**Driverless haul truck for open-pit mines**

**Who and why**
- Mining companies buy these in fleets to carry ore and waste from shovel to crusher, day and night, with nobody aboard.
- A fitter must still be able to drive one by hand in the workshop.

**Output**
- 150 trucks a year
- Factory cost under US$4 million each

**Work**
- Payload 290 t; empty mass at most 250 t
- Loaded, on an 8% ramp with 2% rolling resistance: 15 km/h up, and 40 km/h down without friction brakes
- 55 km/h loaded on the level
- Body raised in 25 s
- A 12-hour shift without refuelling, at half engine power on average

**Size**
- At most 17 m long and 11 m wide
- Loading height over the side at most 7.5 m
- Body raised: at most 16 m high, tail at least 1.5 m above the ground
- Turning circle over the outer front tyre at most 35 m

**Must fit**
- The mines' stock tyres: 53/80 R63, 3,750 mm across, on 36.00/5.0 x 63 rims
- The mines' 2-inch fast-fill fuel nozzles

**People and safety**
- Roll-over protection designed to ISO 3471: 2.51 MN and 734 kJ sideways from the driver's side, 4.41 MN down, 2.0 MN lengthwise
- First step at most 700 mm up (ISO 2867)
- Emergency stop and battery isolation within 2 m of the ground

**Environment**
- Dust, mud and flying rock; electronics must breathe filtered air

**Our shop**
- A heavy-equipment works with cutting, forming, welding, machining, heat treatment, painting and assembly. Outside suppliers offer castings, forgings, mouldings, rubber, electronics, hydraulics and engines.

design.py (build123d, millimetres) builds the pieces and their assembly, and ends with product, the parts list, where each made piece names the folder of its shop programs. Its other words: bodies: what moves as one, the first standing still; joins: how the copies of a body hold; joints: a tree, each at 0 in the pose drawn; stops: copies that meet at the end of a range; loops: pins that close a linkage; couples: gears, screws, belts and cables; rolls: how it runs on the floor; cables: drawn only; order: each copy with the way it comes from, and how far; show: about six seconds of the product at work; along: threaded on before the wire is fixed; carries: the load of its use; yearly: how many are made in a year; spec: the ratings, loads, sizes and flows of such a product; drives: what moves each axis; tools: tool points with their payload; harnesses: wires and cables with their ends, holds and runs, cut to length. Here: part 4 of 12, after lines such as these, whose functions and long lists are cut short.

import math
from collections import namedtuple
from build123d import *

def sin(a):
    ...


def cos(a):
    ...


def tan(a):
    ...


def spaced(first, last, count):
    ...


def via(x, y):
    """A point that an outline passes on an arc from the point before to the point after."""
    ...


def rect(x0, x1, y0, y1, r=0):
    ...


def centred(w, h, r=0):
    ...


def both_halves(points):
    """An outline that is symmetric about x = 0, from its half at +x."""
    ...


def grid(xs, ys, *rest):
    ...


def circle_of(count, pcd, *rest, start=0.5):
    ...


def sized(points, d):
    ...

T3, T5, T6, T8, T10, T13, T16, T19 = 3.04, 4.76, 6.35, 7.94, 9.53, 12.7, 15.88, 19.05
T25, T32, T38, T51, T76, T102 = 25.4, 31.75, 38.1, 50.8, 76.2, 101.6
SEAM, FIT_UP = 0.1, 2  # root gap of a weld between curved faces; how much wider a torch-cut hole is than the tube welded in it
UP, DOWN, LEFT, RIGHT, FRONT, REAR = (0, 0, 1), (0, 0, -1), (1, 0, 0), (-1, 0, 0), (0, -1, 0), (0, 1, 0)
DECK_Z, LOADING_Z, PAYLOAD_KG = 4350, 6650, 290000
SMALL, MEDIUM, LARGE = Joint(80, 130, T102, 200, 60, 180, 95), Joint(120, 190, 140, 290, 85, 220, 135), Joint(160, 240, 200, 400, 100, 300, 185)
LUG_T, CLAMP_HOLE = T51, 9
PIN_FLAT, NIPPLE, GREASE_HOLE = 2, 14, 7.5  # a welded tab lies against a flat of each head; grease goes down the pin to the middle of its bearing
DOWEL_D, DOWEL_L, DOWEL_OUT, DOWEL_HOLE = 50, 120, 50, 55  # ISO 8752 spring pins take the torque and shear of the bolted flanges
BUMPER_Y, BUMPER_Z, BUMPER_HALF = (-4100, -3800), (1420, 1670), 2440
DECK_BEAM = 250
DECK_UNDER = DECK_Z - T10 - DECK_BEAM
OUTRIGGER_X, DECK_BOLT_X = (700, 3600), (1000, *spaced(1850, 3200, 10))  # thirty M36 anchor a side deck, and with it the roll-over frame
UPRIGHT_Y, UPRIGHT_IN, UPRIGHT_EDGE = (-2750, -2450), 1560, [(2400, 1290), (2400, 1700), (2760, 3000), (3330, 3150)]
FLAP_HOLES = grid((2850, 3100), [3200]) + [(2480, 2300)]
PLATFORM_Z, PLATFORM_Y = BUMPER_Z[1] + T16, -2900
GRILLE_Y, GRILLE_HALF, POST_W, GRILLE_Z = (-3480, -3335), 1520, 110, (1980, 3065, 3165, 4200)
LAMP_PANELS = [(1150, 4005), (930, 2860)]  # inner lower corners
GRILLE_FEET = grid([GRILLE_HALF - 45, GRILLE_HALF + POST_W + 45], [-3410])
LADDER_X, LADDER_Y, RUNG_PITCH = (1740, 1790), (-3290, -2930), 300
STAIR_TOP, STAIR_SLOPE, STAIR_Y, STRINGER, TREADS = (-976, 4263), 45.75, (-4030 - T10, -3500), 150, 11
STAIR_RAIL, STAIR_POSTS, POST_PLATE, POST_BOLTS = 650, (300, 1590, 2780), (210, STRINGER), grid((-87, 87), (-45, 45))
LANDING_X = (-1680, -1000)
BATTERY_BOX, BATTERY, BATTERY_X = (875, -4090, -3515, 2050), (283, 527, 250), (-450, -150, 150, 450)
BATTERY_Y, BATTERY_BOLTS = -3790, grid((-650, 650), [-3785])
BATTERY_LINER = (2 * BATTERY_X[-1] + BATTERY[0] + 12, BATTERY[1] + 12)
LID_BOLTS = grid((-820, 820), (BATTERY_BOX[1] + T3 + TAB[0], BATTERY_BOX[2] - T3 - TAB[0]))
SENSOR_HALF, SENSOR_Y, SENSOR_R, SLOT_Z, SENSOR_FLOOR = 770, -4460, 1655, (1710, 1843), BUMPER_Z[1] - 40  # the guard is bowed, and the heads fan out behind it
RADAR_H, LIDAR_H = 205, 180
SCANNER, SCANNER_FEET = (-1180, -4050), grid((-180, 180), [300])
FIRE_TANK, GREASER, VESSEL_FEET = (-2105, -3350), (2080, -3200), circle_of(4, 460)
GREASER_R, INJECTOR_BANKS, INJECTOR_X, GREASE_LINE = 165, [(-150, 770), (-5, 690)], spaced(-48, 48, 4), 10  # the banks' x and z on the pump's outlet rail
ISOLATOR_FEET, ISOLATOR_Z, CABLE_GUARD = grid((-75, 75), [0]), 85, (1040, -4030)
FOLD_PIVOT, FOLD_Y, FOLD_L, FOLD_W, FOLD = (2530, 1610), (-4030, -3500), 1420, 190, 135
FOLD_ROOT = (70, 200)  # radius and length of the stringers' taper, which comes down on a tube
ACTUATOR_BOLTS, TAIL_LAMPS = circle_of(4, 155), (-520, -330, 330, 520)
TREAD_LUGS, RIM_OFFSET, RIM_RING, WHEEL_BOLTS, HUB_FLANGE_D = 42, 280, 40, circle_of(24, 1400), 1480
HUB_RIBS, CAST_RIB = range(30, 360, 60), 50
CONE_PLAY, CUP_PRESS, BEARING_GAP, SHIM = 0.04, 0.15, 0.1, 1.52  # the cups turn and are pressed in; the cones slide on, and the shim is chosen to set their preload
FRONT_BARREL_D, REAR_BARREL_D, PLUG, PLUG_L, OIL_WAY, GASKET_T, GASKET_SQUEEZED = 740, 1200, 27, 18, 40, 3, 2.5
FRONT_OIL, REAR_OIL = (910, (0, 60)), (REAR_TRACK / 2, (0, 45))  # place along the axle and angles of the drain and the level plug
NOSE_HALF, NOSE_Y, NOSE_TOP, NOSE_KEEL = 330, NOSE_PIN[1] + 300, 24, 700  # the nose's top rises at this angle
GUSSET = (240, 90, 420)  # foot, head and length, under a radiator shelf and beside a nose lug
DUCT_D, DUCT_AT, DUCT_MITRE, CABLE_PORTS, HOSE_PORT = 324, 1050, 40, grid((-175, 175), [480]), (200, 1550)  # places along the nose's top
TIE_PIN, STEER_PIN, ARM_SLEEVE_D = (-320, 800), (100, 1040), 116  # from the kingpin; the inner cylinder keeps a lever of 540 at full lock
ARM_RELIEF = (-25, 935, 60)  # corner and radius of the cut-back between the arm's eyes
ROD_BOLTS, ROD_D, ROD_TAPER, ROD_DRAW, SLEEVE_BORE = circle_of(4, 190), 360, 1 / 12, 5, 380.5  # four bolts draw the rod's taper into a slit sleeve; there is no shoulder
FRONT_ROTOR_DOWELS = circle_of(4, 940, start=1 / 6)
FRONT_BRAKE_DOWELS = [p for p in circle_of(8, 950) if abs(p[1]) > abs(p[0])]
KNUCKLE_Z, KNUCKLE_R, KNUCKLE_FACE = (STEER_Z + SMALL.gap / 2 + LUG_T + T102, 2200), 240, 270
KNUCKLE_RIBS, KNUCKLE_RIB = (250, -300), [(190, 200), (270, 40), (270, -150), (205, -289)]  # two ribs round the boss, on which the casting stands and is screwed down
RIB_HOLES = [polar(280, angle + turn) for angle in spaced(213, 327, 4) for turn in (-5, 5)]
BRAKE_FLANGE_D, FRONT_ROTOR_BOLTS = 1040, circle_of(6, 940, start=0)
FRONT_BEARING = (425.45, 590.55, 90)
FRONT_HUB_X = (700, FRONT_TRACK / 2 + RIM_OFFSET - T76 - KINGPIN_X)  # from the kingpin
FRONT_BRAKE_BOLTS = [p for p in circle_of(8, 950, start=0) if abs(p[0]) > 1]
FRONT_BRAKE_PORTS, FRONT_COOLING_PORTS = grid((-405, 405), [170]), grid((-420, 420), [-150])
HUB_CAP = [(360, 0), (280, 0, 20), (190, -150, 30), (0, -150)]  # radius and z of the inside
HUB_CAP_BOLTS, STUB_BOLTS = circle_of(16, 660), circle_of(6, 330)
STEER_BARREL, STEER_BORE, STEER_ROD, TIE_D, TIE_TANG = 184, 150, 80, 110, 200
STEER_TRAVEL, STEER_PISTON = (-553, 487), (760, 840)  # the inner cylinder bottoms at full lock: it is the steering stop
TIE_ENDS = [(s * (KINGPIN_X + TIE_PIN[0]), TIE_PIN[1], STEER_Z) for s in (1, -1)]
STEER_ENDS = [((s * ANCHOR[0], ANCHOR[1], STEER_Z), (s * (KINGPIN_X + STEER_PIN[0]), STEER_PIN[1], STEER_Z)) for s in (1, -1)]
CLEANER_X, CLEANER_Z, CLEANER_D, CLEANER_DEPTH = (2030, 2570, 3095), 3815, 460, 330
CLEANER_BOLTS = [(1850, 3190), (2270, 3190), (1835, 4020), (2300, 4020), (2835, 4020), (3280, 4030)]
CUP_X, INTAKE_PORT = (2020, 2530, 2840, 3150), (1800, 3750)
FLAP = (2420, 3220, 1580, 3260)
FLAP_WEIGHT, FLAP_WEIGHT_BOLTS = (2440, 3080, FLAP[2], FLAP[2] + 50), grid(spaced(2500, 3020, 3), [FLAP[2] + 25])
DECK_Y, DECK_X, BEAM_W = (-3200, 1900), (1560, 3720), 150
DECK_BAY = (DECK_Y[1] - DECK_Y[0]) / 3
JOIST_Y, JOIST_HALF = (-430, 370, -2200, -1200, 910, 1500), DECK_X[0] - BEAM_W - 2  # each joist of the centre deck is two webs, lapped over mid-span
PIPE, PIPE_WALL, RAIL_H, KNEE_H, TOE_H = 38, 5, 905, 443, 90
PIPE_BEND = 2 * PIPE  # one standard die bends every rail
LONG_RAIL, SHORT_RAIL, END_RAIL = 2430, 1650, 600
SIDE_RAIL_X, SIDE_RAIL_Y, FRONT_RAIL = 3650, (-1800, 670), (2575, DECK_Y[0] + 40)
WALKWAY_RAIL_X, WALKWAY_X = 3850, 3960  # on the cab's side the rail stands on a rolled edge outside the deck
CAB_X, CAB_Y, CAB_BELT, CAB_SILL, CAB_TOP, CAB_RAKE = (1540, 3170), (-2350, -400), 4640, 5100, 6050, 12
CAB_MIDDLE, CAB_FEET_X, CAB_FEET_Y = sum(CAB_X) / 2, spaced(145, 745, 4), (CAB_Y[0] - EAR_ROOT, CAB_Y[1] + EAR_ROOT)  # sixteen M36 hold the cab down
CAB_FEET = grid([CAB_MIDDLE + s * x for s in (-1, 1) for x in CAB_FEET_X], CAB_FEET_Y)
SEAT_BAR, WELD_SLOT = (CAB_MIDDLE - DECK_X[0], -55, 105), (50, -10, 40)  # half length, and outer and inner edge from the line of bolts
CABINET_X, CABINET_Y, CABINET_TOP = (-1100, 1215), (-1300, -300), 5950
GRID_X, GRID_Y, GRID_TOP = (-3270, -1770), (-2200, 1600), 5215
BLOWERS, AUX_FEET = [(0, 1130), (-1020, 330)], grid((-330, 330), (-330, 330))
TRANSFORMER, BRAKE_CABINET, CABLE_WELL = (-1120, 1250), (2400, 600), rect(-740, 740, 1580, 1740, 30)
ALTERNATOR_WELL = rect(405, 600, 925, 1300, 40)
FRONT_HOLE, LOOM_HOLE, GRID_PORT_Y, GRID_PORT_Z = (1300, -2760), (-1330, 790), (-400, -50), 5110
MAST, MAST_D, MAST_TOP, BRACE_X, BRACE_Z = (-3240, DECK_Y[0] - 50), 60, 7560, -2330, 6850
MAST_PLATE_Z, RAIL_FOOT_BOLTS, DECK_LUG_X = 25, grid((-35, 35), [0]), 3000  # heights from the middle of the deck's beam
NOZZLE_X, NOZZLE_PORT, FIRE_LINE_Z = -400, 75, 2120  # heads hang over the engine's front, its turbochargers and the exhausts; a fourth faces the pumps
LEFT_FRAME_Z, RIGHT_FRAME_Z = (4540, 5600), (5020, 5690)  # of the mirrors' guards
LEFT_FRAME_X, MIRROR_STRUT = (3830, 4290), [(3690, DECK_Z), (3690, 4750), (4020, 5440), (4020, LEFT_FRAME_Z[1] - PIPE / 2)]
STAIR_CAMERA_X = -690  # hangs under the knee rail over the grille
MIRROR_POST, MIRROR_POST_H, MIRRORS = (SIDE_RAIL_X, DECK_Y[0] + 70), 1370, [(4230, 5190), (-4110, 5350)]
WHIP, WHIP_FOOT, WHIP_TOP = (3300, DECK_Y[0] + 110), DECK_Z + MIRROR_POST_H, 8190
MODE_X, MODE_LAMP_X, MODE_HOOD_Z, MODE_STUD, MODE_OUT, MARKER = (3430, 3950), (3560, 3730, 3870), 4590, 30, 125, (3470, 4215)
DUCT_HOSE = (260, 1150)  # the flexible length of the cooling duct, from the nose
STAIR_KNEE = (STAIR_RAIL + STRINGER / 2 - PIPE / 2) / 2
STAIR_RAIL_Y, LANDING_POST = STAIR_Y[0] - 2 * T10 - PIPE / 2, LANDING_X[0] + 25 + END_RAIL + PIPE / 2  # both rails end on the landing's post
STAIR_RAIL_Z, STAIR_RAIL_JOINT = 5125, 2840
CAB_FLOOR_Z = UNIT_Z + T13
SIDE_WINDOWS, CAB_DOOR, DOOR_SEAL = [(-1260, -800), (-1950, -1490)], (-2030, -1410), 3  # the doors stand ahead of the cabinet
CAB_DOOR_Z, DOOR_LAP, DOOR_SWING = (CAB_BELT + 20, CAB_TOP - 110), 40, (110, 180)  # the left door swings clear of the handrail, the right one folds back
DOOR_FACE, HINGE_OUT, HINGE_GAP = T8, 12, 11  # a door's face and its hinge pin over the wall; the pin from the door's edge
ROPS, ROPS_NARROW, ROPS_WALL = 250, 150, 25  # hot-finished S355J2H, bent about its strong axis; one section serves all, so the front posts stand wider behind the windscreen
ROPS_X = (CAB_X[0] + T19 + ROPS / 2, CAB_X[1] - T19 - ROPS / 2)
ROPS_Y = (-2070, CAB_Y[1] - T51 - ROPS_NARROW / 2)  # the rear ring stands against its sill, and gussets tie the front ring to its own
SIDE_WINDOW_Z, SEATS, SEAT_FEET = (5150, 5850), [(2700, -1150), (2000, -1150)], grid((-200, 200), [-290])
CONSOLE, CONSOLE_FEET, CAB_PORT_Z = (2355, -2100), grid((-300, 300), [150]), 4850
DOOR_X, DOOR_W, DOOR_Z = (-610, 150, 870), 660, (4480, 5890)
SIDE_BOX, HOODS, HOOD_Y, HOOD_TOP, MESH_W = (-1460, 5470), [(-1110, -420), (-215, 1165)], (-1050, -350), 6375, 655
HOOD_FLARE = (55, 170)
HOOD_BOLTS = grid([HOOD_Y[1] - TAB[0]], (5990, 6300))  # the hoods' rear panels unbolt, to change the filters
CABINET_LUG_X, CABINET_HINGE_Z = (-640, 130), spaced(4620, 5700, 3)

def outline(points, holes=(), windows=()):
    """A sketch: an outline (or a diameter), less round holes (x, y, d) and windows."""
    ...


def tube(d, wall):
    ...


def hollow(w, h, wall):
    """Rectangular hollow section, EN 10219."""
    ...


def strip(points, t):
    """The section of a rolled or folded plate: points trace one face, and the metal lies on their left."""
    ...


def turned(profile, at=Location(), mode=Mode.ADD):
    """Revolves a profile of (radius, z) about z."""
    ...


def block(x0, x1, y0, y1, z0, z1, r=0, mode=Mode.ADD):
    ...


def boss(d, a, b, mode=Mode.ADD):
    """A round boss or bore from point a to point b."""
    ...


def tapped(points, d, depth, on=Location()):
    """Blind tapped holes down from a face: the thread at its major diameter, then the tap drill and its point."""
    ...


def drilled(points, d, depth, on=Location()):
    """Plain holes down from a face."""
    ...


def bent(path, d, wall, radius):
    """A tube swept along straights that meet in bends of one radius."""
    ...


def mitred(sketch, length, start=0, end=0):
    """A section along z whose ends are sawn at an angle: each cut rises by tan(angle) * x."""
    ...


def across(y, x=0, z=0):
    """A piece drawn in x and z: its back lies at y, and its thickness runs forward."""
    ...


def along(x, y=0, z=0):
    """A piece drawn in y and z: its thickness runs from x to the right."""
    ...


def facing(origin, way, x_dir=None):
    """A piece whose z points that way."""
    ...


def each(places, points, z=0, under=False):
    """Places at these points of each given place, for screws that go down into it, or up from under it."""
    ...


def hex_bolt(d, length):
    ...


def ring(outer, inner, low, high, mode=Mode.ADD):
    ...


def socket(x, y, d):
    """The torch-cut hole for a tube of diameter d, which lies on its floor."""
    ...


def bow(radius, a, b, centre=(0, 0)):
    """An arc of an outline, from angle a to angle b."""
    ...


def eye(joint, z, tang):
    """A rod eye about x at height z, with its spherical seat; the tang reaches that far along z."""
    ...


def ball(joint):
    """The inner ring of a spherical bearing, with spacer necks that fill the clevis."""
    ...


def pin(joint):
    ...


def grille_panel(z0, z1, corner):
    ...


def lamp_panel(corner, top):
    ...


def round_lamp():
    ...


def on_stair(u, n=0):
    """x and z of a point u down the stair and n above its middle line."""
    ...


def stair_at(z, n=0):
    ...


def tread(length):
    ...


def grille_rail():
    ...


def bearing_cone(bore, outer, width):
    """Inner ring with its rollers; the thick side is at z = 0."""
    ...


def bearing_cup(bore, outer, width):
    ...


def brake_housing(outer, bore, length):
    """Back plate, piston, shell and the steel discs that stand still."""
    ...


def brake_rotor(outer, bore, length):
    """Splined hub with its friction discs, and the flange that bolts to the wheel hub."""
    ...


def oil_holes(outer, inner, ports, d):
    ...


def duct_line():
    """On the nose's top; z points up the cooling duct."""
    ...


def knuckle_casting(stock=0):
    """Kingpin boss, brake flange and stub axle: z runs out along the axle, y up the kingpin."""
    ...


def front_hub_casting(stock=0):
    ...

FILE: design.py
def make_knuckle():
    casting = knuckle_casting()
    with BuildPart() as piece:
        add(casting)
        for holes, d in ((FRONT_BRAKE_BOLTS + FRONT_BRAKE_PORTS, 39), (FRONT_BRAKE_DOWELS + FRONT_COOLING_PORTS, DOWEL_D)):
            drilled(holes, d, T76, Pos(0, 0, KNUCKLE_FACE + T76))
        for y in KNUCKLE_RIBS:
            drilled(RIB_HOLES, CLAMP_HOLE, CAST_RIB, across(y))
        tapped(STUB_BOLTS, 36, 70, Pos(0, 0, FRONT_HUB_X[1] - SHIM))
    return piece.part


def make_front_bearing_shim():
    with BuildPart() as piece:
        extrude(outline(420, [(0, 0, 240), *sized(STUB_BOLTS, 36.4)]), SHIM)
    return piece.part


def make_front_hub():
    casting, (brake, wheel) = front_hub_casting(), (Pos(0, 0, z + T76) for z in FRONT_HUB_X)
    with BuildPart() as piece:
        add(casting)
        for holes, d, face in ((WHEEL_BOLTS, 36, wheel), (FRONT_ROTOR_BOLTS, 39, brake), (FRONT_ROTOR_DOWELS, DOWEL_D, brake)):
            drilled(holes, d, T76, face)
        tapped(HUB_CAP_BOLTS, 16, 36, wheel)
        oil_holes(FRONT_BARREL_D, FRONT_BEARING[1], FRONT_OIL, PLUG)
    return piece.part


def make_gusset():
    foot, head, length = GUSSET
    with BuildPart() as piece:
        extrude(outline([(0, -length), (head, -length), via(130, -200), (foot, 0), (0, 0)]), T38)
    return piece.part


def make_front_bearing_cup():
    return bearing_cup(*FRONT_BEARING)


def make_front_bearing_cone():
    return bearing_cone(*FRONT_BEARING)


def make_front_brake_rotor():
    with BuildPart() as piece:
        brake_rotor(1080, 572, FRONT_HUB_X[0] - KNUCKLE_FACE - T76)
        tapped(FRONT_ROTOR_BOLTS, 36, 58, Pos(0, 0, FRONT_HUB_X[0] - KNUCKLE_FACE - T76))
        drilled(FRONT_ROTOR_DOWELS, DOWEL_D, DOWEL_HOLE, Pos(0, 0, FRONT_HUB_X[0] - KNUCKLE_FACE - T76))
    return piece.part


def make_front_brake_housing():
    with BuildPart() as piece:
        brake_housing(1080, 500, FRONT_HUB_X[0] - KNUCKLE_FACE - T76)
        for x, y in FRONT_BRAKE_PORTS:
            boss(34, (x, y, 0), (x, y, -T76 - 20))
        for x, y in FRONT_COOLING_PORTS:
            boss(44, (x, y, 0), (x, y, -T76 - 20))
        tapped(FRONT_BRAKE_BOLTS, 36, 60, Rot(180, 0, 0))
        drilled(FRONT_BRAKE_DOWELS, DOWEL_D, DOWEL_HOLE, Rot(180, 0, 0))
    return piece.part


def make_steering_arm_plate():
    with BuildPart() as piece:
        # The edge is cut back between the eyes, where the cylinder's rod passes as the strut rises and falls.
        shape = bow(250, 200, 370) + bow(SMALL.radius, 15, 165, STEER_PIN) + [ARM_RELIEF] + bow(SMALL.radius, 97, 200, TIE_PIN)
        extrude(outline(shape, [socket(*p, ARM_SLEEVE_D) for p in (TIE_PIN, STEER_PIN)] + sized(ROD_BOLTS, 39)), LUG_T)
    return piece.part


def make_steering_arm_sleeve():
    with BuildPart() as piece:
        ring(ARM_SLEEVE_D, SMALL.pin, 0, LUG_T)
        chamfer(piece.edges().filter_by(GeomType.CIRCLE), 1)
    return piece.part


def make_bearing_retainer():
    with BuildPart() as piece:
        extrude(outline(490, sized(STUB_BOLTS, 39)), T38)
    return piece.part


def make_hub_cap():
    with BuildPart() as piece:
        revolve(Plane.XZ * strip(HUB_CAP, T5), Axis.Z)
        drilled(HUB_CAP_BOLTS, 18, T5)
    return piece.part


def make_hub_gasket():
    with BuildPart() as piece:
        extrude(outline(2 * HUB_CAP[0][0], [(0, 0, 590), *sized(HUB_CAP_BOLTS, 18)]), GASKET_T)
    return piece.part


def make_tie_rod_bar():
    with BuildPart() as piece:
        extrude(Pos(0, 0, TIE_TANG) * outline(TIE_D), math.dist(*TIE_ENDS) - 2 * TIE_TANG)
    return piece.part


def make_tie_rod_eye():
    with BuildPart() as piece:
        eye(SMALL, 0, TIE_TANG)
    return piece.part


def make_tie_rod_ball():
    return ball(SMALL)


def make_bolt_m36x360():
    return hex_bolt(36, 360)


def make_steering_barrel():
    with BuildPart() as piece:
        gland, barrel, bore, rod = STEER_PISTON[1] + STEER_TRAVEL[1], STEER_BARREL / 2, STEER_BORE / 2, STEER_ROD / 2 + 0.1
        turned([(0, 170), (barrel, 170, -12), (barrel, gland + 60, -6), (rod, gland + 60), (rod, gland), (bore, gland), (bore, STEER_PISTON[0] + STEER_TRAVEL[0]), (0, STEER_PISTON[0] + STEER_TRAVEL[0])])
        eye(SMALL, 0, 180)
    return piece.part


def make_steering_rod():
    with BuildPart() as piece:
        length, piston, rod = math.dist(*STEER_ENDS[0]), STEER_BORE / 2 - 0.1, STEER_ROD / 2
        turned([(0, STEER_PISTON[0]), *grid([piston], STEER_PISTON), (rod, STEER_PISTON[1]), (rod, length - 110), (0, length - 110)])
        eye(SMALL, length, -120)
    return piece.part


def make_steering_ball():
    return ball(SMALL)


def make_small_pin():
    return pin(SMALL)


# ---------------------------------------------------------------- decks and handrails

def hoop(width):
    with BuildPart() as piece:
        bent([(-width / 2, 0, 0), (-width / 2, 0, RAIL_H), (width / 2, 0, RAIL_H), (width / 2, 0, 0)], PIPE, PIPE_WALL, PIPE_BEND)
    return piece.part


def pipe(length):
    with BuildPart() as piece:
        extrude(tube(PIPE, PIPE_WALL), length)
    return piece.part


def flat_loop(points):
    """Handrail tube bent in the plane of x and z."""
    with BuildPart() as piece:
        bent([(x, 0, z) for x, z in points], PIPE, PIPE_WALL, PIPE_BEND)
    return piece.part


def knee_rails(hoops, width):
    return [p * along((PIPE - width) / 2, 0, KNEE_H) for p in hoops]


def stanchions(hoops, *xs):
    return [p * Pos(x, 0, z) for p in hoops for x in xs for z in (0, KNEE_H + PIPE / 2)]


def side_rails():
    return [Pos(x, y, DECK_Z) * Rot(0, 0, 90) for x in (WALKWAY_RAIL_X, -SIDE_RAIL_X) for y in SIDE_RAIL_Y]


def end_rails():
    return [Pos(s * FRONT_RAIL[0], y, DECK_Z) for s in (1, -1) for y in (FRONT_RAIL[1], DECK_Y[1] - 40)]


def aux_feet(z, *units):
    return each([Pos(*u, z) for u in units], AUX_FEET)


def stud_unit(profile, d=12, length=12):
    """A round bought fitting that screws in by its own stud."""
    turned([(0, -length), (d / 2, -length), (d / 2, 0), *profile])


def deck_foot(x0, x1, bolts):
    with BuildPart() as piece:
        extrude(outline(rect(x0, x1, -55, 55), grid(bolts, [0], 36)), T38)
    return piece.part


def make_deck_stringer():
    with BuildPart() as piece:
        extrude(hollow(BEAM_W, DECK_BEAM, 8), DECK_Y[1] - DECK_Y[0] - 2 * BEAM_W)
    return piece.part


def on_deck_beam(*xs, z=0):
    return [across(DECK_Y[0], x, DECK_UNDER + DECK_BEAM / 2 + z) for x in xs]


def on_guards(points, way, out=0):
    """On the top or the bottom tube of the mirrors' guards."""
    return [facing((x, MIRROR_POST[1], z), way) * Pos(0, 0, PIPE / 2 + out) for x, z in points]


def stair_camera(out=0):
    return facing((STAIR_CAMERA_X, grille_rail()[0].position.Y, DECK_Z + KNEE_H), DOWN) * Pos(0, 0, PIPE / 2 + out)


def make_side_deck_beam():
    # One face looks forward on the left deck; the other, on the right deck, also takes the mast's plates.
    common = [(MARKER[0], 0), *((FRONT_RAIL[0] + x, z) for x, z in RAIL_FOOT_BOLTS)]
    mast = [(u - x, MAST_PLATE_Z + z) for x in (MAST[0], BRACE_X) for u, z in POST_BOLTS]
    with BuildPart() as piece:
        extrude(hollow(BEAM_W, DECK_BEAM, 8), DECK_X[1] - DECK_X[0])
        for angle, holes in ((0, common), (180, common + mast)):
            drilled([(z, x - DECK_X[0]) for x, z in holes], 12, 8, Rot(0, 0, angle) * along(BEAM_W / 2))
    return piece.part


def make_deck_beam_cap():
    with BuildPart() as piece:
        extrude(outline(centred(BEAM_W, DECK_BEAM, 16)), T6)
    return piece.part


def make_side_deck_foot():
    return deck_foot(DECK_X[0] + BEAM_W, DECK_X[1] - BEAM_W, DECK_BOLT_X[1:])


def make_deck_web():
    with BuildPart() as piece:
        extrude(outline(rect(DECK_X[0] + BEAM_W, DECK_X[1] - BEAM_W, DECK_UNDER + T38, DECK_Z - T10)), T13)
    return piece.part


def make_side_deck_plate():
    with BuildPart() as piece:
        extrude(outline(rect(*DECK_X, 0, DECK_BAY)), T10)
    return piece.part


def make_walkway_edge():
    with BuildPart() as piece:
        extrude(strip([(WALKWAY_X, DECK_Z - 110), (WALKWAY_X, DECK_Z, 80 + T10), (DECK_X[1], DECK_Z)], T10), SIDE_RAIL_Y[1] - SIDE_RAIL_Y[0])
    return piece.part


def make_deck_pad():
    with BuildPart() as piece:
        extrude(outline(centred(100, 100, 15), [(0, 0, 24)]), T38)
    return piece.part


def make_toe_board():
    with BuildPart() as piece:
        extrude(outline(rect(DECK_X[0] + 80, MODE_X[0], DECK_Z, DECK_Z + TOE_H)), T6)
    return piece.part


def make_rail_foot_plate():
    with BuildPart() as piece:
        extrude(outline(both_halves([(55, -25, 8), (55, 25, 8), (PIPE / 2, 35), (PIPE / 2, DECK_BEAM / 2 + T10 + TOE_H)]), sized(RAIL_FOOT_BOLTS, 13)), T10)
    return piece.part


def make_long_handrail():
    return hoop(LONG_RAIL)


def make_long_knee_rail():
    return pipe(LONG_RAIL - PIPE)


def make_short_handrail():
    return hoop(SHORT_RAIL)


def make_short_knee_rail():
    return pipe(SHORT_RAIL - PIPE)


def make_stanchion():
    return pipe(KNEE_H - PIPE / 2)


def make_gate_loop():
    return flat_loop([(PIPE / 2, 170), (220, 170), (220, 780), (PIPE / 2, 780)])


def make_deck_post():
    with BuildPart() as piece:
        extrude(outline(centred(50, 50, 8)), MIRROR_POST_H)
    return piece.part


def make_left_mirror_frame():
    (inner, outer), (low, high) = LEFT_FRAME_X, LEFT_FRAME_Z
    return flat_loop([(inner, 5130), (inner, high), (outer, high), (outer, low), (MIRROR_STRUT[0][0] + PIPE / 2, low)])


def make_mirror_strut():
    return flat_loop(MIRROR_STRUT)


def make_right_mirror_frame():
    return flat_loop([p[:2] for p in rect(-MIRROR_POST[0] - 25, -4390, *RIGHT_FRAME_Z[::-1])])


def make_left_mirror_bar():
    with BuildPart() as piece:
        # Ties the guard and its strut back to the front handrail.
        rail, (x, top) = FRONT_RAIL[0] + SHORT_RAIL / 2 + PIPE / 2, MIRROR_STRUT[-1]
        head = [(x + 50, 5400, 15), (x + 50, top + PIPE - 2, 15), (x - 50, top + PIPE - 2, 15), (x - 50, 5430)]
        extrude(outline([(rail, 5135), (3680, 5200), *head, (3670, 5245), (rail, 5175)]), T13)
    return piece.part


def make_mirror_tab():
    with BuildPart() as piece:
        x, z = MIRRORS[0]
        root = LEFT_FRAME_X[1] - PIPE / 2
        extrude(outline([(root, z - 45), (root, z + 45), *bow(25, 105, 255, (x, z))], [(x, z, 13)]), T10)
    return piece.part


def make_right_mirror_bar():
    with BuildPart() as piece:
        x, z = MIRRORS[1]
        extrude(outline(rect(x - 22, x + 22, RIGHT_FRAME_Z[0] + PIPE / 2, RIGHT_FRAME_Z[1] - PIPE / 2), [(x, z, 13)]), T10)
    return piece.part


def make_mode_lamp_shelf():
    with BuildPart() as piece:
        extrude(outline([(MODE_X[0], 0), (MODE_X[0], -190, 30), (MODE_X[1], -190, 60), (MODE_X[1], 0)], grid(MODE_LAMP_X, [-MODE_OUT], 12)), T13)
    return piece.part


def make_mode_lamp_hood():
    with BuildPart() as piece:
        extrude(strip([(-2, DECK_Z - 35 + T13), (-2, MODE_HOOD_Z + 45, 50), (-230, MODE_HOOD_Z - 25)], T5), MODE_X[1] - MODE_X[0])
    return piece.part


def make_mast_bracket():
    with BuildPart() as piece:
        extrude(outline(rect(-65, 65, -40 - T10, 50 - T10)), 190)
    return piece.part


def make_mast():
    with BuildPart() as piece:
        extrude(tube(MAST_D, 5), MAST_TOP - DECK_Z + 10)
    return piece.part


def make_mast_collar():
    with BuildPart() as piece:
        extrude(outline(rect(-50, 100, -45, 45, 25), [(0, 0, MAST_D + 2 * SEAM)]), T19)
    return piece.part


def make_mast_brace():
    return flat_loop([(BRACE_X, DECK_Z - 10), (BRACE_X, DECK_Z + 150), (MAST[0] + 65, BRACE_Z - 150), (MAST[0] + 65, BRACE_Z)])


def make_mast_stay():
    with BuildPart() as piece:
        bent([(MAST[0] - 65, MAST[1], 6120), (MAST[0] - 65, MAST[1], 5850), (-3560, -2900, 5150), (-3560, -2900, DECK_Z)], 27, 3, PIPE_BEND)
    return piece.part


def make_aerial_seat():
    with BuildPart() as piece:
        extrude(outline(MAST_D, [(0, 0, 16)]), T19)
    return piece.part


def make_centre_deck_beam():
    with BuildPart() as piece:
        extrude(hollow(BEAM_W, DECK_BEAM, 8), 2 * DECK_X[0] - 4)
    return piece.part


def make_centre_deck_foot():
    return deck_foot(-JOIST_HALF, JOIST_HALF, (-DECK_BOLT_X[0], DECK_BOLT_X[0]))


def make_centre_deck_plate():
    with BuildPart() as piece:
        extrude(outline(rect(2 - DECK_X[0], DECK_X[0] - 2, 0, DECK_BAY), grid((-FRONT_HOLE[0], FRONT_HOLE[0]), [FRONT_HOLE[1] - DECK_Y[0]], 80)), T10)
    return piece.part


def make_rear_deck_plate():
    with BuildPart() as piece:
        extrude(outline(rect(2 - DECK_X[0], DECK_X[0] - 2, DECK_Y[1] - DECK_BAY, DECK_Y[1]), [(*BLOWERS[0], DUCT_D - 12), *grid((-LOOM_HOLE[0], LOOM_HOLE[0]), LOOM_HOLE[1:], 130)], [CABLE_WELL, ALTERNATOR_WELL]), T10)
    return piece.part


def duct_knee():
    """How far up the cooling duct's line it turns upright, the height there, and half the angle of the turn."""
    start, slope = duct_line().position, 90 - NOSE_TOP - DUCT_MITRE
    run = (start.Y - BLOWERS[0][1]) / cos(slope)
    return run, start.Z + run * sin(slope), (90 - slope) / 2


def make_duct_riser():
    with BuildPart() as piece:
        _, z, mitre = duct_knee()
        mitred(tube(DUCT_D, 6), DECK_Z - T10 - z, end=mitre)
    return piece.part


def make_cooling_duct():
    with BuildPart() as piece:
        run, _, mitre = duct_knee()
        mitred(tube(DUCT_D, 6), run - DUCT_HOSE[1], end=mitre)
    return piece.part


def make_duct_stub():
    with BuildPart() as piece:
        mitred(tube(DUCT_D, 6), DUCT_HOSE[0], start=DUCT_MITRE)
    return piece.part


# ---------------------------------------------------------------- air cleaners, flaps, bumper fittings, lamps, mirrors and aerials

def air_cleaner():
    """Three filter cans on a pre-cleaner with four dust cups; z runs forward from the upright."""
    block(1800, 3330, 3150, 4055, 0, 20, 10)
    block(1830, 3380, 3250, 3550, 0, CLEANER_DEPTH + 70, 8)
    block(1900, 3320, 3160, 3250, 20, CLEANER_DEPTH - 20)
    for x in CLEANER_X:
        boss(CLEANER_D - 20, (x, CLEANER_Z, 20), (x, CLEANER_Z, CLEANER_DEPTH))
        block(x - 170, x + 170, 3540, 3720, 20, CLEANER_DEPTH - 40)
        lid, r = Pos(x, CLEANER_Z, CLEANER_DEPTH), CLEANER_D / 2
        turned([(0, 0), (r, 0), (r, 22), (r - 10, 26), (r - 10, 80, -12), (75, 80, -5), (55, 40), (0, 40)], lid)
        add([lid * Rot(0, 0, a) * Solid.make_box(24, 40, 50, Plane((-12, -r - 14, 0))) for a in (0, 120, 240)])
    for x in (2200, 2400, 3280):
        block(x - 22, x + 22, 3230, 3560, CLEANER_DEPTH, CLEANER_DEPTH + 82)
        for z in spaced(3270, 3520, 4):
            extrude(Pos(x, z, CLEANER_DEPTH + 82) * outline(circle_of(6, 22)), 8)
    block(2285, 2310, 3160, 3550, CLEANER_DEPTH - 60, CLEANER_DEPTH + 70, mode=Mode.SUBTRACT)  # seam between the single and the twin box
    for x in CLEANER_X:
        block(x - 10, x + 10, 3480, 3570, CLEANER_DEPTH + 60, CLEANER_DEPTH + 90)  # lid catch
    for x in CUP_X:
        turned([(0, 0), (148, 0), (148, 45), (135, 50), (120, 110), (60, 165), (36, 170), (44, 200), (44, 265), (0, 265)], facing((x, 3165, 170), (0, -1, 0)))
    drilled(CLEANER_BOLTS, 50, CLEANER_DEPTH, Pos(0, 0, CLEANER_DEPTH + 20))
    drilled(CLEANER_BOLTS, 18, 20, Pos(0, 0, 20))


def make_left_air_cleaner():
    with BuildPart() as piece:
        air_cleaner()
    return piece.part


def make_right_air_cleaner():
    with BuildPart() as piece:
        air_cleaner()
        mirror(about=Plane.YZ, mode=Mode.REPLACE)
    return piece.part


def make_front_mud_flap():
    with BuildPart() as piece:
        extrude(outline(rect(*FLAP), sized(FLAP_HOLES, 18) + sized(FLAP_WEIGHT_BOLTS, 13)), 15)
    return piece.part


def make_front_flap_strip():
    with BuildPart() as piece:
        extrude(outline([(2440, 2260), (2520, 2260), (2850, 3160), (FLAP[1], 3160), (FLAP[1], 3240), (2790, 3240)], sized(FLAP_HOLES, 18)), T6)
    return piece.part


def make_flap_weight():
    with BuildPart() as piece:
        extrude(outline(rect(*FLAP_WEIGHT, 6), sized(FLAP_WEIGHT_BOLTS, 12)), T10)
    return piece.part


def make_battery_liner():
    # Takes up the scatter of the batteries' cases.
    with BuildPart() as piece:
        extrude(outline(centred(*BATTERY_LINER), windows=[rect(x - BATTERY[0] / 2, x + BATTERY[0] / 2, -BATTERY[1] / 2, BATTERY[1] / 2) for x in BATTERY_X]), 15)
    return piece.part


def make_battery():
    with BuildPart() as piece:
        extrude(outline(centred(*BATTERY[:2], 12)), BATTERY[2] - 25)
        for x in (-80, 80):
            boss(18, (x, 200, BATTERY[2] - 25), (x, 200, BATTERY[2]))
    return piece.part


def make_battery_clamp():
    with BuildPart() as piece:
        extrude(outline(rect(-690, 690, BATTERY_BOLTS[0][1] - 30, BATTERY_BOLTS[0][1] + 30, 10), sized(BATTERY_BOLTS, 18)), T19)
    return piece.part


def make_bolt_m16x260():
    return hex_bolt(16, 260)


def make_isolator():
    with BuildPart() as piece:
        block(-95, 95, -30, 30, 0, T25, 10)
        block(-42, 42, -42, 42, 0, ISOLATOR_Z + 42, 8)
        dial = across(-42, 0, ISOLATOR_Z - 10)
        turned([(0, 0), (40, 0), (40, 10, -3), (22, 10), (22, 26, 4), (0, 26)], dial)
        extrude(dial * Pos(0, 0, 20) * Rot(0, 0, 35) * outline(rect(-40, 62, -10, 10, 8), [(50, 0, 9)]), 22)  # lever, with a hole for a padlock
        drilled(ISOLATOR_FEET, 18, T25, Pos(0, 0, T25))
    return piece.part


def make_cable_guard():
    with BuildPart() as piece:
        # Keeps boots and stones off the battery cables.
        extrude(strip([(-55, 0), (-55, -55, 12), (55, -55, 12), (55, 0)], T5), 215)
    return piece.part


def make_battery_lid():
    with BuildPart() as piece:
        half, y0, y1, _ = BATTERY_BOX
        extrude(outline(rect(-half - 5, half + 5, y0 - 5, y1, 30), sized(LID_BOLTS, 13)), T5)
    return piece.part


def make_sensor():
    with BuildPart() as piece:
        block(-75, 75, -70, 50, 0, RADAR_H, 12)
        block(-96, 96, -82, -60, 60, RADAR_H, 6)  # radome
        tapped([(0, 0)], 12, 22, Rot(180, 0, 0))
    return piece.part


def make_lidar_head():
    with BuildPart() as piece:
        block(-30, 30, -30, 50, 0, 90, 8)
        extrude(across(50) * outline(rect(-62, 62, 85, LIDAR_H, 14)), 130)
        extrude(across(-40) * outline(rect(-52, 52, 113, 152, 12)), 40, mode=Mode.SUBTRACT)  # the window lies deep in its hood
        tapped([(0, 0)], 12, 22, Rot(180, 0, 0))
    return piece.part


def make_bolt_m12x30():
    return hex_bolt(12, 30)


def make_scanner():
    with BuildPart() as piece:
        block(-295, 295, -290, 240, -75, 420, 60)
        fillet(piece.faces().sort_by(Axis.Z)[-1].edges(), 45)
        block(-300, 300, -55, 250, -75, 0, mode=Mode.SUBTRACT)
        block(-220, 220, 200, 335, 0, T25)
        drilled(SCANNER_FEET, 18, T25, Pos(0, 0, T25))
    return piece.part


def make_sensor_visor():
    with BuildPart() as piece:
        extrude(strip([(SENSOR_Y - 20, -160), (SENSOR_Y - 20, -105, 40), (BUMPER_Y[0] - 20, 0, 60), (LID_BOLTS[0][1] + 30, 0)], T5), 2 * BATTERY_BOX[0] - 40)
        for x, y in LID_BOLTS[::2]:
            boss(13, (y, -1, x + BATTERY_BOX[0] - 20), (y, 10, x + BATTERY_BOX[0] - 20), Mode.SUBTRACT)
    return piece.part


def make_fire_suppression_tank():
    with BuildPart() as piece:
        turned([(0, 0), (260, 0), (260, T10), (185, T10), (185, 1200, 130), (45, 1200), (45, 1270), (0, 1270)])
        boss(36, (-190, 0, 1245), (60, 0, 1245))
        drilled([(0, 0)], 130, 90, across(-185, 0, 80))  # hand hole in the skirt
        drilled(VESSEL_FEET, 18, T10, Pos(0, 0, T10))
    return piece.part

def make_greaser():
    with BuildPart() as piece:
        r = GREASER_R
        turned([(0, 0), (260, 0), (260, T10), (r, T10), (r, 860), (r + 15, 860), (r + 15, 885, -4), (70, 895), (70, 1000, -10), (0, 1000)])
        boss(90, (0, 0, 950), (190, 0, 950))  # motor
        boss(50, (120, -70, 885), (120, -70, 1080))  # level gauge
        for x, y in circle_of(8, 2 * r):
            extrude(Pos(x, y, 880) * outline(circle_of(6, 20)), 16)
        for x, z in INJECTOR_BANKS:
            block(x - 70, 60, -r - 5, -100, z - 18, z + 18, 4)
            tapped([(x, z)], NIPPLE, 16, across(-r - 5))
        boss(30, (-100, -140, INJECTOR_BANKS[1][1] - 120), (-100, -140, 870))  # riser with the vent valve
        drilled(VESSEL_FEET, 18, T10, Pos(0, 0, T10))
    return piece.part


def injector_banks():
    return each(across(GREASER[1] - GREASER_R - 5, GREASER[0], PLATFORM_Z), INJECTOR_BANKS)


def make_injector_bank():
    with BuildPart() as piece:
        # Grease comes in by the hollow stud; each injector meters it to one line.
        block(-66, 66, -16, 16, 0, 36, 3)
        boss(NIPPLE, (0, 0, 0), (0, 0, -14))
        extrude(Pos(0, 0, 36) * outline(circle_of(6, 24)), 9)
        for x in INJECTOR_X:
            turned([(0, 0), (13, 0), (13, 70, -3), (8, 70), (8, 82), (10, 82), (10, 105, -3), (3, 105), (3, 120), (0, 120)], facing((x, 16, 22), REAR))
    return piece.part


def make_fire_valve():
    with BuildPart() as piece:
        block(-70, 70, -110, 110, 0, 110, 10)
        for z in (-60, 0, 60):  # capped test ports
            extrude(Pos(0, z, 110) * outline(circle_of(6, 36)), 14)
    return piece.part


def make_fire_nozzle():
    with BuildPart() as piece:
        block(-30, 30, -30, 30, 0, NOZZLE_PORT + 45, 5)
        for a in (0, 120, 240):
            turned([(0, 0), (13, 0), (13, 45, -4), (0, 45)], Pos(0, 0, NOZZLE_PORT + 35) * Rot(0, 0, a) * Pos(14, 0) * Rot(0, 50, 0))
    return piece.part


def make_fire_extinguisher():
    with BuildPart() as piece:
        turned([(0, 0), (72, 0), (72, 60), (65, 60), (65, 400, 45), (16, 400), (16, 450), (0, 450)])
        block(-70, 25, -12, 12, 450, 468, 5)
    return piece.part


def make_mode_lamp():
    with BuildPart() as piece:
        stud_unit([(60, 0), (60, 40), (52, 45), (48, 150, -14), (0, 150)], length=MODE_STUD)
    return piece.part


def make_marker_lamp():
    with BuildPart() as piece:
        block(-60, 60, -38, 38, 0, 35, 12)
        boss(12, (0, 0, 0), (0, 0, -12))
    return piece.part


def make_mirror():
    with BuildPart() as piece:
        block(-150, 150, -295, 295, 25, 110, 50)
        fillet(piece.faces().sort_by(Axis.Z)[0].edges(), 30)
        boss(70, (0, 0, 0), (0, 0, 25))
        tapped([(0, 0)], 12, 25, Rot(180, 0, 0))
    return piece.part


def make_corner_camera():
    with BuildPart() as piece:
        stud_unit([(16, 0), (16, 30), (48, 45), (48, 160, -20), (0, 160)], 16, 16)
    return piece.part


def make_stub_aerial():
    with BuildPart() as piece:
        stud_unit([(16, 0), (16, 30), (11, 35), (11, 270, 6), (0, 270)], 16, 16)
    return piece.part


def make_satellite_aerial():
    with BuildPart() as piece:
        stud_unit([(30, 0), (30, 15), (85, 20), (85, 32), via(45, 46), (0, 50)], 16, 18)
    return piece.part


def make_whip_aerial():
    with BuildPart() as piece:
        stud_unit([(22, 0), (22, 140), (10, 170), (7, WHIP_TOP - WHIP_FOOT), (0, WHIP_TOP - WHIP_FOOT)], 16, 18)
    return piece.part


# ---------------------------------------------------------------- grille and stairs

def on_stringer(y, u, n=0):
    """A place whose x runs down the stair."""
    return across(y, *on_stair(u, n)) * Rot(0, 0, -STAIR_SLOPE)


def make_grille_header():
    with BuildPart() as piece:
        extrude(hollow(DECK_Y[0] - GRILLE_Y[0] - 2, DECK_Z - GRILLE_Z[3], 6), 2 * (GRILLE_HALF + POST_W))
    return piece.part


def make_header_cap():
    with BuildPart() as piece:
        extrude(outline(centred(DECK_Y[0] - GRILLE_Y[0] - 2, DECK_Z - GRILLE_Z[3], 12)), T3)
    return piece.part


def make_grille_post():
    with BuildPart() as piece:
        extrude(hollow(POST_W, GRILLE_Y[1] - GRILLE_Y[0], 5), GRILLE_Z[3] - PLATFORM_Z - T10)
    return piece.part


def make_grille_foot():
    with BuildPart() as piece:
        extrude(outline(rect(GRILLE_HALF - 75, GRILLE_HALF + POST_W + 75, *GRILLE_Y, 10), sized(GRILLE_FEET, 18)), T10)
    return piece.part


def make_grille_bar():
    with BuildPart() as piece:
        extrude(hollow(60, 100, 4), 2 * GRILLE_HALF)
    return piece.part


def make_lower_grille():
    return grille_panel(*GRILLE_Z[:2], LAMP_PANELS[1])


def make_upper_grille():
    return grille_panel(*GRILLE_Z[2:], LAMP_PANELS[0])


def make_upper_lamp_panel():
    return lamp_panel(LAMP_PANELS[0], GRILLE_Z[3])


def make_lower_lamp_panel():
    return lamp_panel(LAMP_PANELS[1], GRILLE_Z[1])


def make_hood_side():
    with BuildPart() as piece:
        extrude(outline(rect(GRILLE_Y[1], UPRIGHT_Y[0] - 5, 1850, DECK_UNDER - 30)), T6)
        block(UPRIGHT_Y[0] - 90, UPRIGHT_Y[0] + 20, FIRE_LINE_Z - 50, FIRE_LINE_Z + 50, 0, T6, 15, Mode.SUBTRACT)  # for the fire line or the grease lines
    return piece.part


def make_ladder_stile():
    with BuildPart() as piece:
        root, (x0, x1) = GRILLE_HALF + 80 + T6, LADDER_X
        arms = [p for z in (3980, 3620, 3130, 2320, 1900) for p in ((x0, z + 70), (root, z + 70), (root, z), (x0, z))]
        extrude(outline([(x1, 1900), (x1, 4050)] + arms[1:-1]), T13)
    return piece.part


def make_ladder_rung():
    with BuildPart() as piece:
        extrude(outline(25), LADDER_Y[1] - LADDER_Y[0] - T13)
    return piece.part


def make_grab_rail():
    return flat_loop([(GRILLE_HALF + POST_W, 2870), (1880, 2870), (1880, 4170), (GRILLE_HALF + POST_W, 4170)])


def make_grab_rail_bracket():
    with BuildPart() as piece:
        root, tip = GRILLE_HALF + POST_W, 1880 - PIPE / 2
        extrude(outline([(root, -55), (root + 120, -55), (tip, -18), (tip, 18), (root + 120, 55), (root, 55)]), T10)
    return piece.part


def make_landing_bearer():
    with BuildPart() as piece:
        extrude(hollow(60, 100, 5), GRILLE_Y[0] - STAIR_Y[0])
    return piece.part


def make_landing_plate():
    with BuildPart() as piece:
        extrude(outline(rect(*LANDING_X, STAIR_RAIL_Y - PIPE / 2 - T10, GRILLE_Y[0])), T6)
    return piece.part


def make_stair_stringer():
    with BuildPart() as piece:
        top, low, n = DECK_Z - T6, DECK_Z - 120, STRINGER / 2
        shape = [(LANDING_X[0], top), (LANDING_X[0], low), stair_at(low, -n), stair_at(PLATFORM_Z, -n), stair_at(PLATFORM_Z, n), stair_at(top, n)]
        extrude(Rot(0, 0, STAIR_SLOPE) * outline(shape[2:] + [(shape[2][0], top)], [(*on_stair(u + a, b), 12) for u in STAIR_POSTS for a, b in POST_BOLTS]), T10)
    return piece.part


def make_landing_fascia():
    with BuildPart() as piece:
        extrude(outline(rect(LANDING_X[0], stair_at(DECK_Z - 120, -STRINGER / 2)[0], DECK_Z - 120, DECK_Z - T6)), T10)
    return piece.part


def make_stair_tread():
    return tread(STAIR_Y[1] - STAIR_Y[0] - T10)


def make_stair_post():
    return pipe((STAIR_RAIL - STRINGER / 2 - 1.5 * PIPE) / 2)


def make_post_plate():
    with BuildPart() as piece:
        extrude(outline(centred(*POST_PLATE, 12), sized(POST_BOLTS, 13)), T10)
    return piece.part


def make_stair_knee_rail():
    with BuildPart() as piece:
        mitred(tube(PIPE, PIPE_WALL), (on_stair(STAIR_RAIL_JOINT, STAIR_KNEE)[0] - LANDING_POST) / cos(STAIR_SLOPE), end=STAIR_SLOPE)
    return piece.part


def make_stair_handrail():
    return flat_loop([(LANDING_POST, STAIR_RAIL_Z), stair_at(STAIR_RAIL_Z, STAIR_RAIL), on_stair(2917, STAIR_RAIL), on_stair(3220, STAIR_KNEE), on_stair(STAIR_RAIL_JOINT, STAIR_KNEE)])


def make_headlamp():
    return round_lamp()


def make_turn_lamp():
    return round_lamp()


def make_folding_stringer():
    with BuildPart() as piece:
        root, taper = FOLD_ROOT
        shape = [*bow(root, 180, 360), (FOLD_W / 2, taper), (FOLD_W / 2, FOLD_L - FOLD_W), (-FOLD_W / 2, FOLD_L, 15), (-FOLD_W / 2, taper)]
        extrude(outline(shape, grid([-5], (330, 610, 890, 1170), 85), [circle_of(6, 50.3)]), T10)
    return piece.part


def make_folding_handrail():
    return flat_loop([(-FOLD_W / 2, 1080), (-380, 1080), (-400, 1440), (-640, 1440), (-640, 190), (-400, 190), (-380, 520), (-FOLD_W / 2, 520)])


def make_stop_button():
    with BuildPart() as piece:
        stud_unit([(36, 0), (36, 45), (14, 45), (14, 60), (26, 60), (26, 75, 8), (0, 75)], 16, 15)
    return piece.part


def make_stair_actuator():
    with BuildPart() as piece:
        turned([(30.1, 0), (95, 0), (95, 12), (58, 12), (58, 290, -6), (0, 290), (0, 260), (45, 260), (45, 40), (30.1, 40)])
        drilled(ACTUATOR_BOLTS, 13, 12, Pos(0, 0, 12))
    return piece.part


def make_stair_actuator_shaft():
    with BuildPart() as piece:
        shoulder, end = T10 - 22 - T19, FOLD_Y[0] - FOLD_Y[1] - T10 - 22 - T19
        turned([(0, end - 25), (20, end - 25, 2), (20, shoulder), (30, shoulder), (30, 40.1), (44.9, 40.1), (44.9, 259.9), (0, 259.9)])
        extrude(Pos(0, 0, end) * outline(circle_of(6, 50)), shoulder - end)
    return piece.part


def make_tail_lamp():
    return round_lamp()


def make_body_switch():
    with BuildPart() as piece:
        stud_unit([(20, 0), (20, 55), (0, 55)])
    return piece.part


def make_rear_lidar():
    with BuildPart() as piece:
        stud_unit([(80, 0), (80, 70), (60, 75), (50, 140, 20), (0, 140)])
    return piece.part


# ---------------------------------------------------------------- cab, control cabinet and grids

def screen():
    return Pos(0, CAB_Y[0], CAB_SILL) * Rot(90 - CAB_RAKE, 0, 0)


def cab_brow():
    return CAB_Y[0] + (CAB_TOP - CAB_SILL) * tan(CAB_RAKE)


def doorway(inset=0):
    return rect(CAB_DOOR[0] + inset, CAB_DOOR[1] - inset, CAB_DOOR_Z[0] + inset, CAB_DOOR_Z[1] - inset, 50)


def on_cab(y, *heights):
    """Places that look outward from the cab's right side, then from its left."""
    return [facing((x, y, z), way) for x, way in zip(CAB_X, (RIGHT, LEFT)) for z in heights]


def outside_cab(gap, t, y=0, z=0):
    """A plate of thickness t that stands off each side of the cab."""
    return [along(x, y, z) for x in (CAB_X[0] - gap - t, CAB_X[1] + gap)]


def cabinet_hinges():
    # Live parts lie behind these doors, so they are screwed shut and have no joint here
    return [across(CABINET_Y[0], x, z) * Rot(0, 0, a) * Pos(-DOOR_W / 2 - HINGE_GAP, 0) for x, a in zip(DOOR_X, (180, 0, 180)) for z in CABINET_HINGE_Z]


def pane(w, h):
    with BuildPart() as piece:
        extrude(outline(centred(w + 40, h + 40, 70)), 8)
    return piece.part


def hood(x0, x1):
    with BuildPart() as piece:
        extrude(strip([(x1, CABINET_TOP + T5), (x1, HOOD_TOP, 30), (x0, HOOD_TOP, 30), (x0, CABINET_TOP + T5)], T3), HOOD_Y[1] - HOOD_Y[0])
        drilled([(z, HOOD_Y[1] - y) for y, z in HOOD_BOLTS], 13, x1 - x0, along(x1))
    return piece.part


def hood_end(x0, x1, *windows):
    with BuildPart() as piece:
        (out, up), foot = HOOD_FLARE, CABINET_TOP + T5
        extrude(outline([(x0 - out, foot), (x1 + out, foot), (x1, foot + up), (x1, HOOD_TOP), (x0, HOOD_TOP), (x0, foot + up)], windows=windows), T3)
    return piece.part


def hood_frame(x0, x1):
    return hood_end(x0, x1, rect(x0 + 35, x1 - 35, CABINET_TOP + 70, HOOD_TOP - 35))


def grid_rails():
    return [Pos(-FRONT_RAIL[0], y, GRID_TOP) for y in (-270, GRID_Y[1] - 120)]


def rops_tube(w, h):
    return outline(centred(w, h, 1.5 * ROPS_WALL), windows=[centred(w - 2 * ROPS_WALL, h - 2 * ROPS_WALL, ROPS_WALL / 2)])


def side_beams():
    """Flat under the roof, clear of the doorways; then on edge along the side sills."""
    y, out = ROPS_Y[1] - ROPS_NARROW / 2, (ROPS - ROPS_NARROW) / 2
    return [across(y, x, CAB_TOP - ROPS_NARROW / 2) for x in ROPS_X] + [across(y, x, CAB_FLOOR_Z + ROPS / 2) * Rot(0, 0, 90) for x in (ROPS_X[0] - out, ROPS_X[1] + out)]


def cab_ears():
    """Their toes point to the cab's middle, so half of them lie turned over."""
    turn = lambda outboard, rear: Rot(0, 0, 90 if rear else -90) * Rot(180 * (outboard != rear), 0, 0)
    return [Pos(x, y, CAB_FLOOR_Z + T51 / 2) * turn(x > CAB_MIDDLE, y > CAB_Y[1]) * Pos(0, 0, -T51 / 2) for x, y in CAB_FEET]


def make_cab_seat_bar():
    # Welded to the deck along its edges, and through its slots over a deck web.
    half, *edges = SEAT_BAR
    reach, *sides = WELD_SLOT
    bolts = sorted(s * x for s in (-1, 1) for x in CAB_FEET_X)
    slots = [rect((a + b) / 2 - reach, (a + b) / 2 + reach, *sides, 20) for a, b in zip(bolts, bolts[1:])]
    with BuildPart() as piece:
        extrude(outline(rect(-half, half, *edges), grid(bolts, [0], 36), slots), T38)
    return piece.part


def make_cab_floor():
    with BuildPart() as piece:
        fittings = [(x + u, y + v, 12) for (x, y), holes in [*((s, SEAT_FEET) for s in SEATS), (CONSOLE, CONSOLE_FEET)] for u, v in holes]
        extrude(outline(rect(*CAB_X, CAB_Y[0] - 120, CAB_Y[1] + 120), sized(CAB_FEET, 39) + fittings), T13)
    return piece.part


def make_cab_cross_sill():
    with BuildPart() as piece:
        extrude(outline(rect(*CAB_X, CAB_FLOOR_Z, CAB_BELT)), T51)
    return piece.part


def make_cab_side_sill():
    with BuildPart() as piece:
        extrude(outline(rect(CAB_Y[0] + T51, CAB_Y[1] - T51, CAB_FLOOR_Z, CAB_BELT)), T19)
    return piece.part


def make_cab_post():
    with BuildPart() as piece:
        extrude(rops_tube(ROPS, ROPS_NARROW), CAB_TOP - CAB_FLOOR_Z)
    return piece.part


def make_cab_header():
    with BuildPart() as piece:
        extrude(rops_tube(ROPS_NARROW, ROPS), ROPS_X[1] - ROPS_X[0] - ROPS)
    return piece.part


def make_cab_side_beam():
    with BuildPart() as piece:
        extrude(rops_tube(ROPS, ROPS_NARROW), ROPS_Y[1] - ROPS_Y[0] - ROPS_NARROW)
    return piece.part
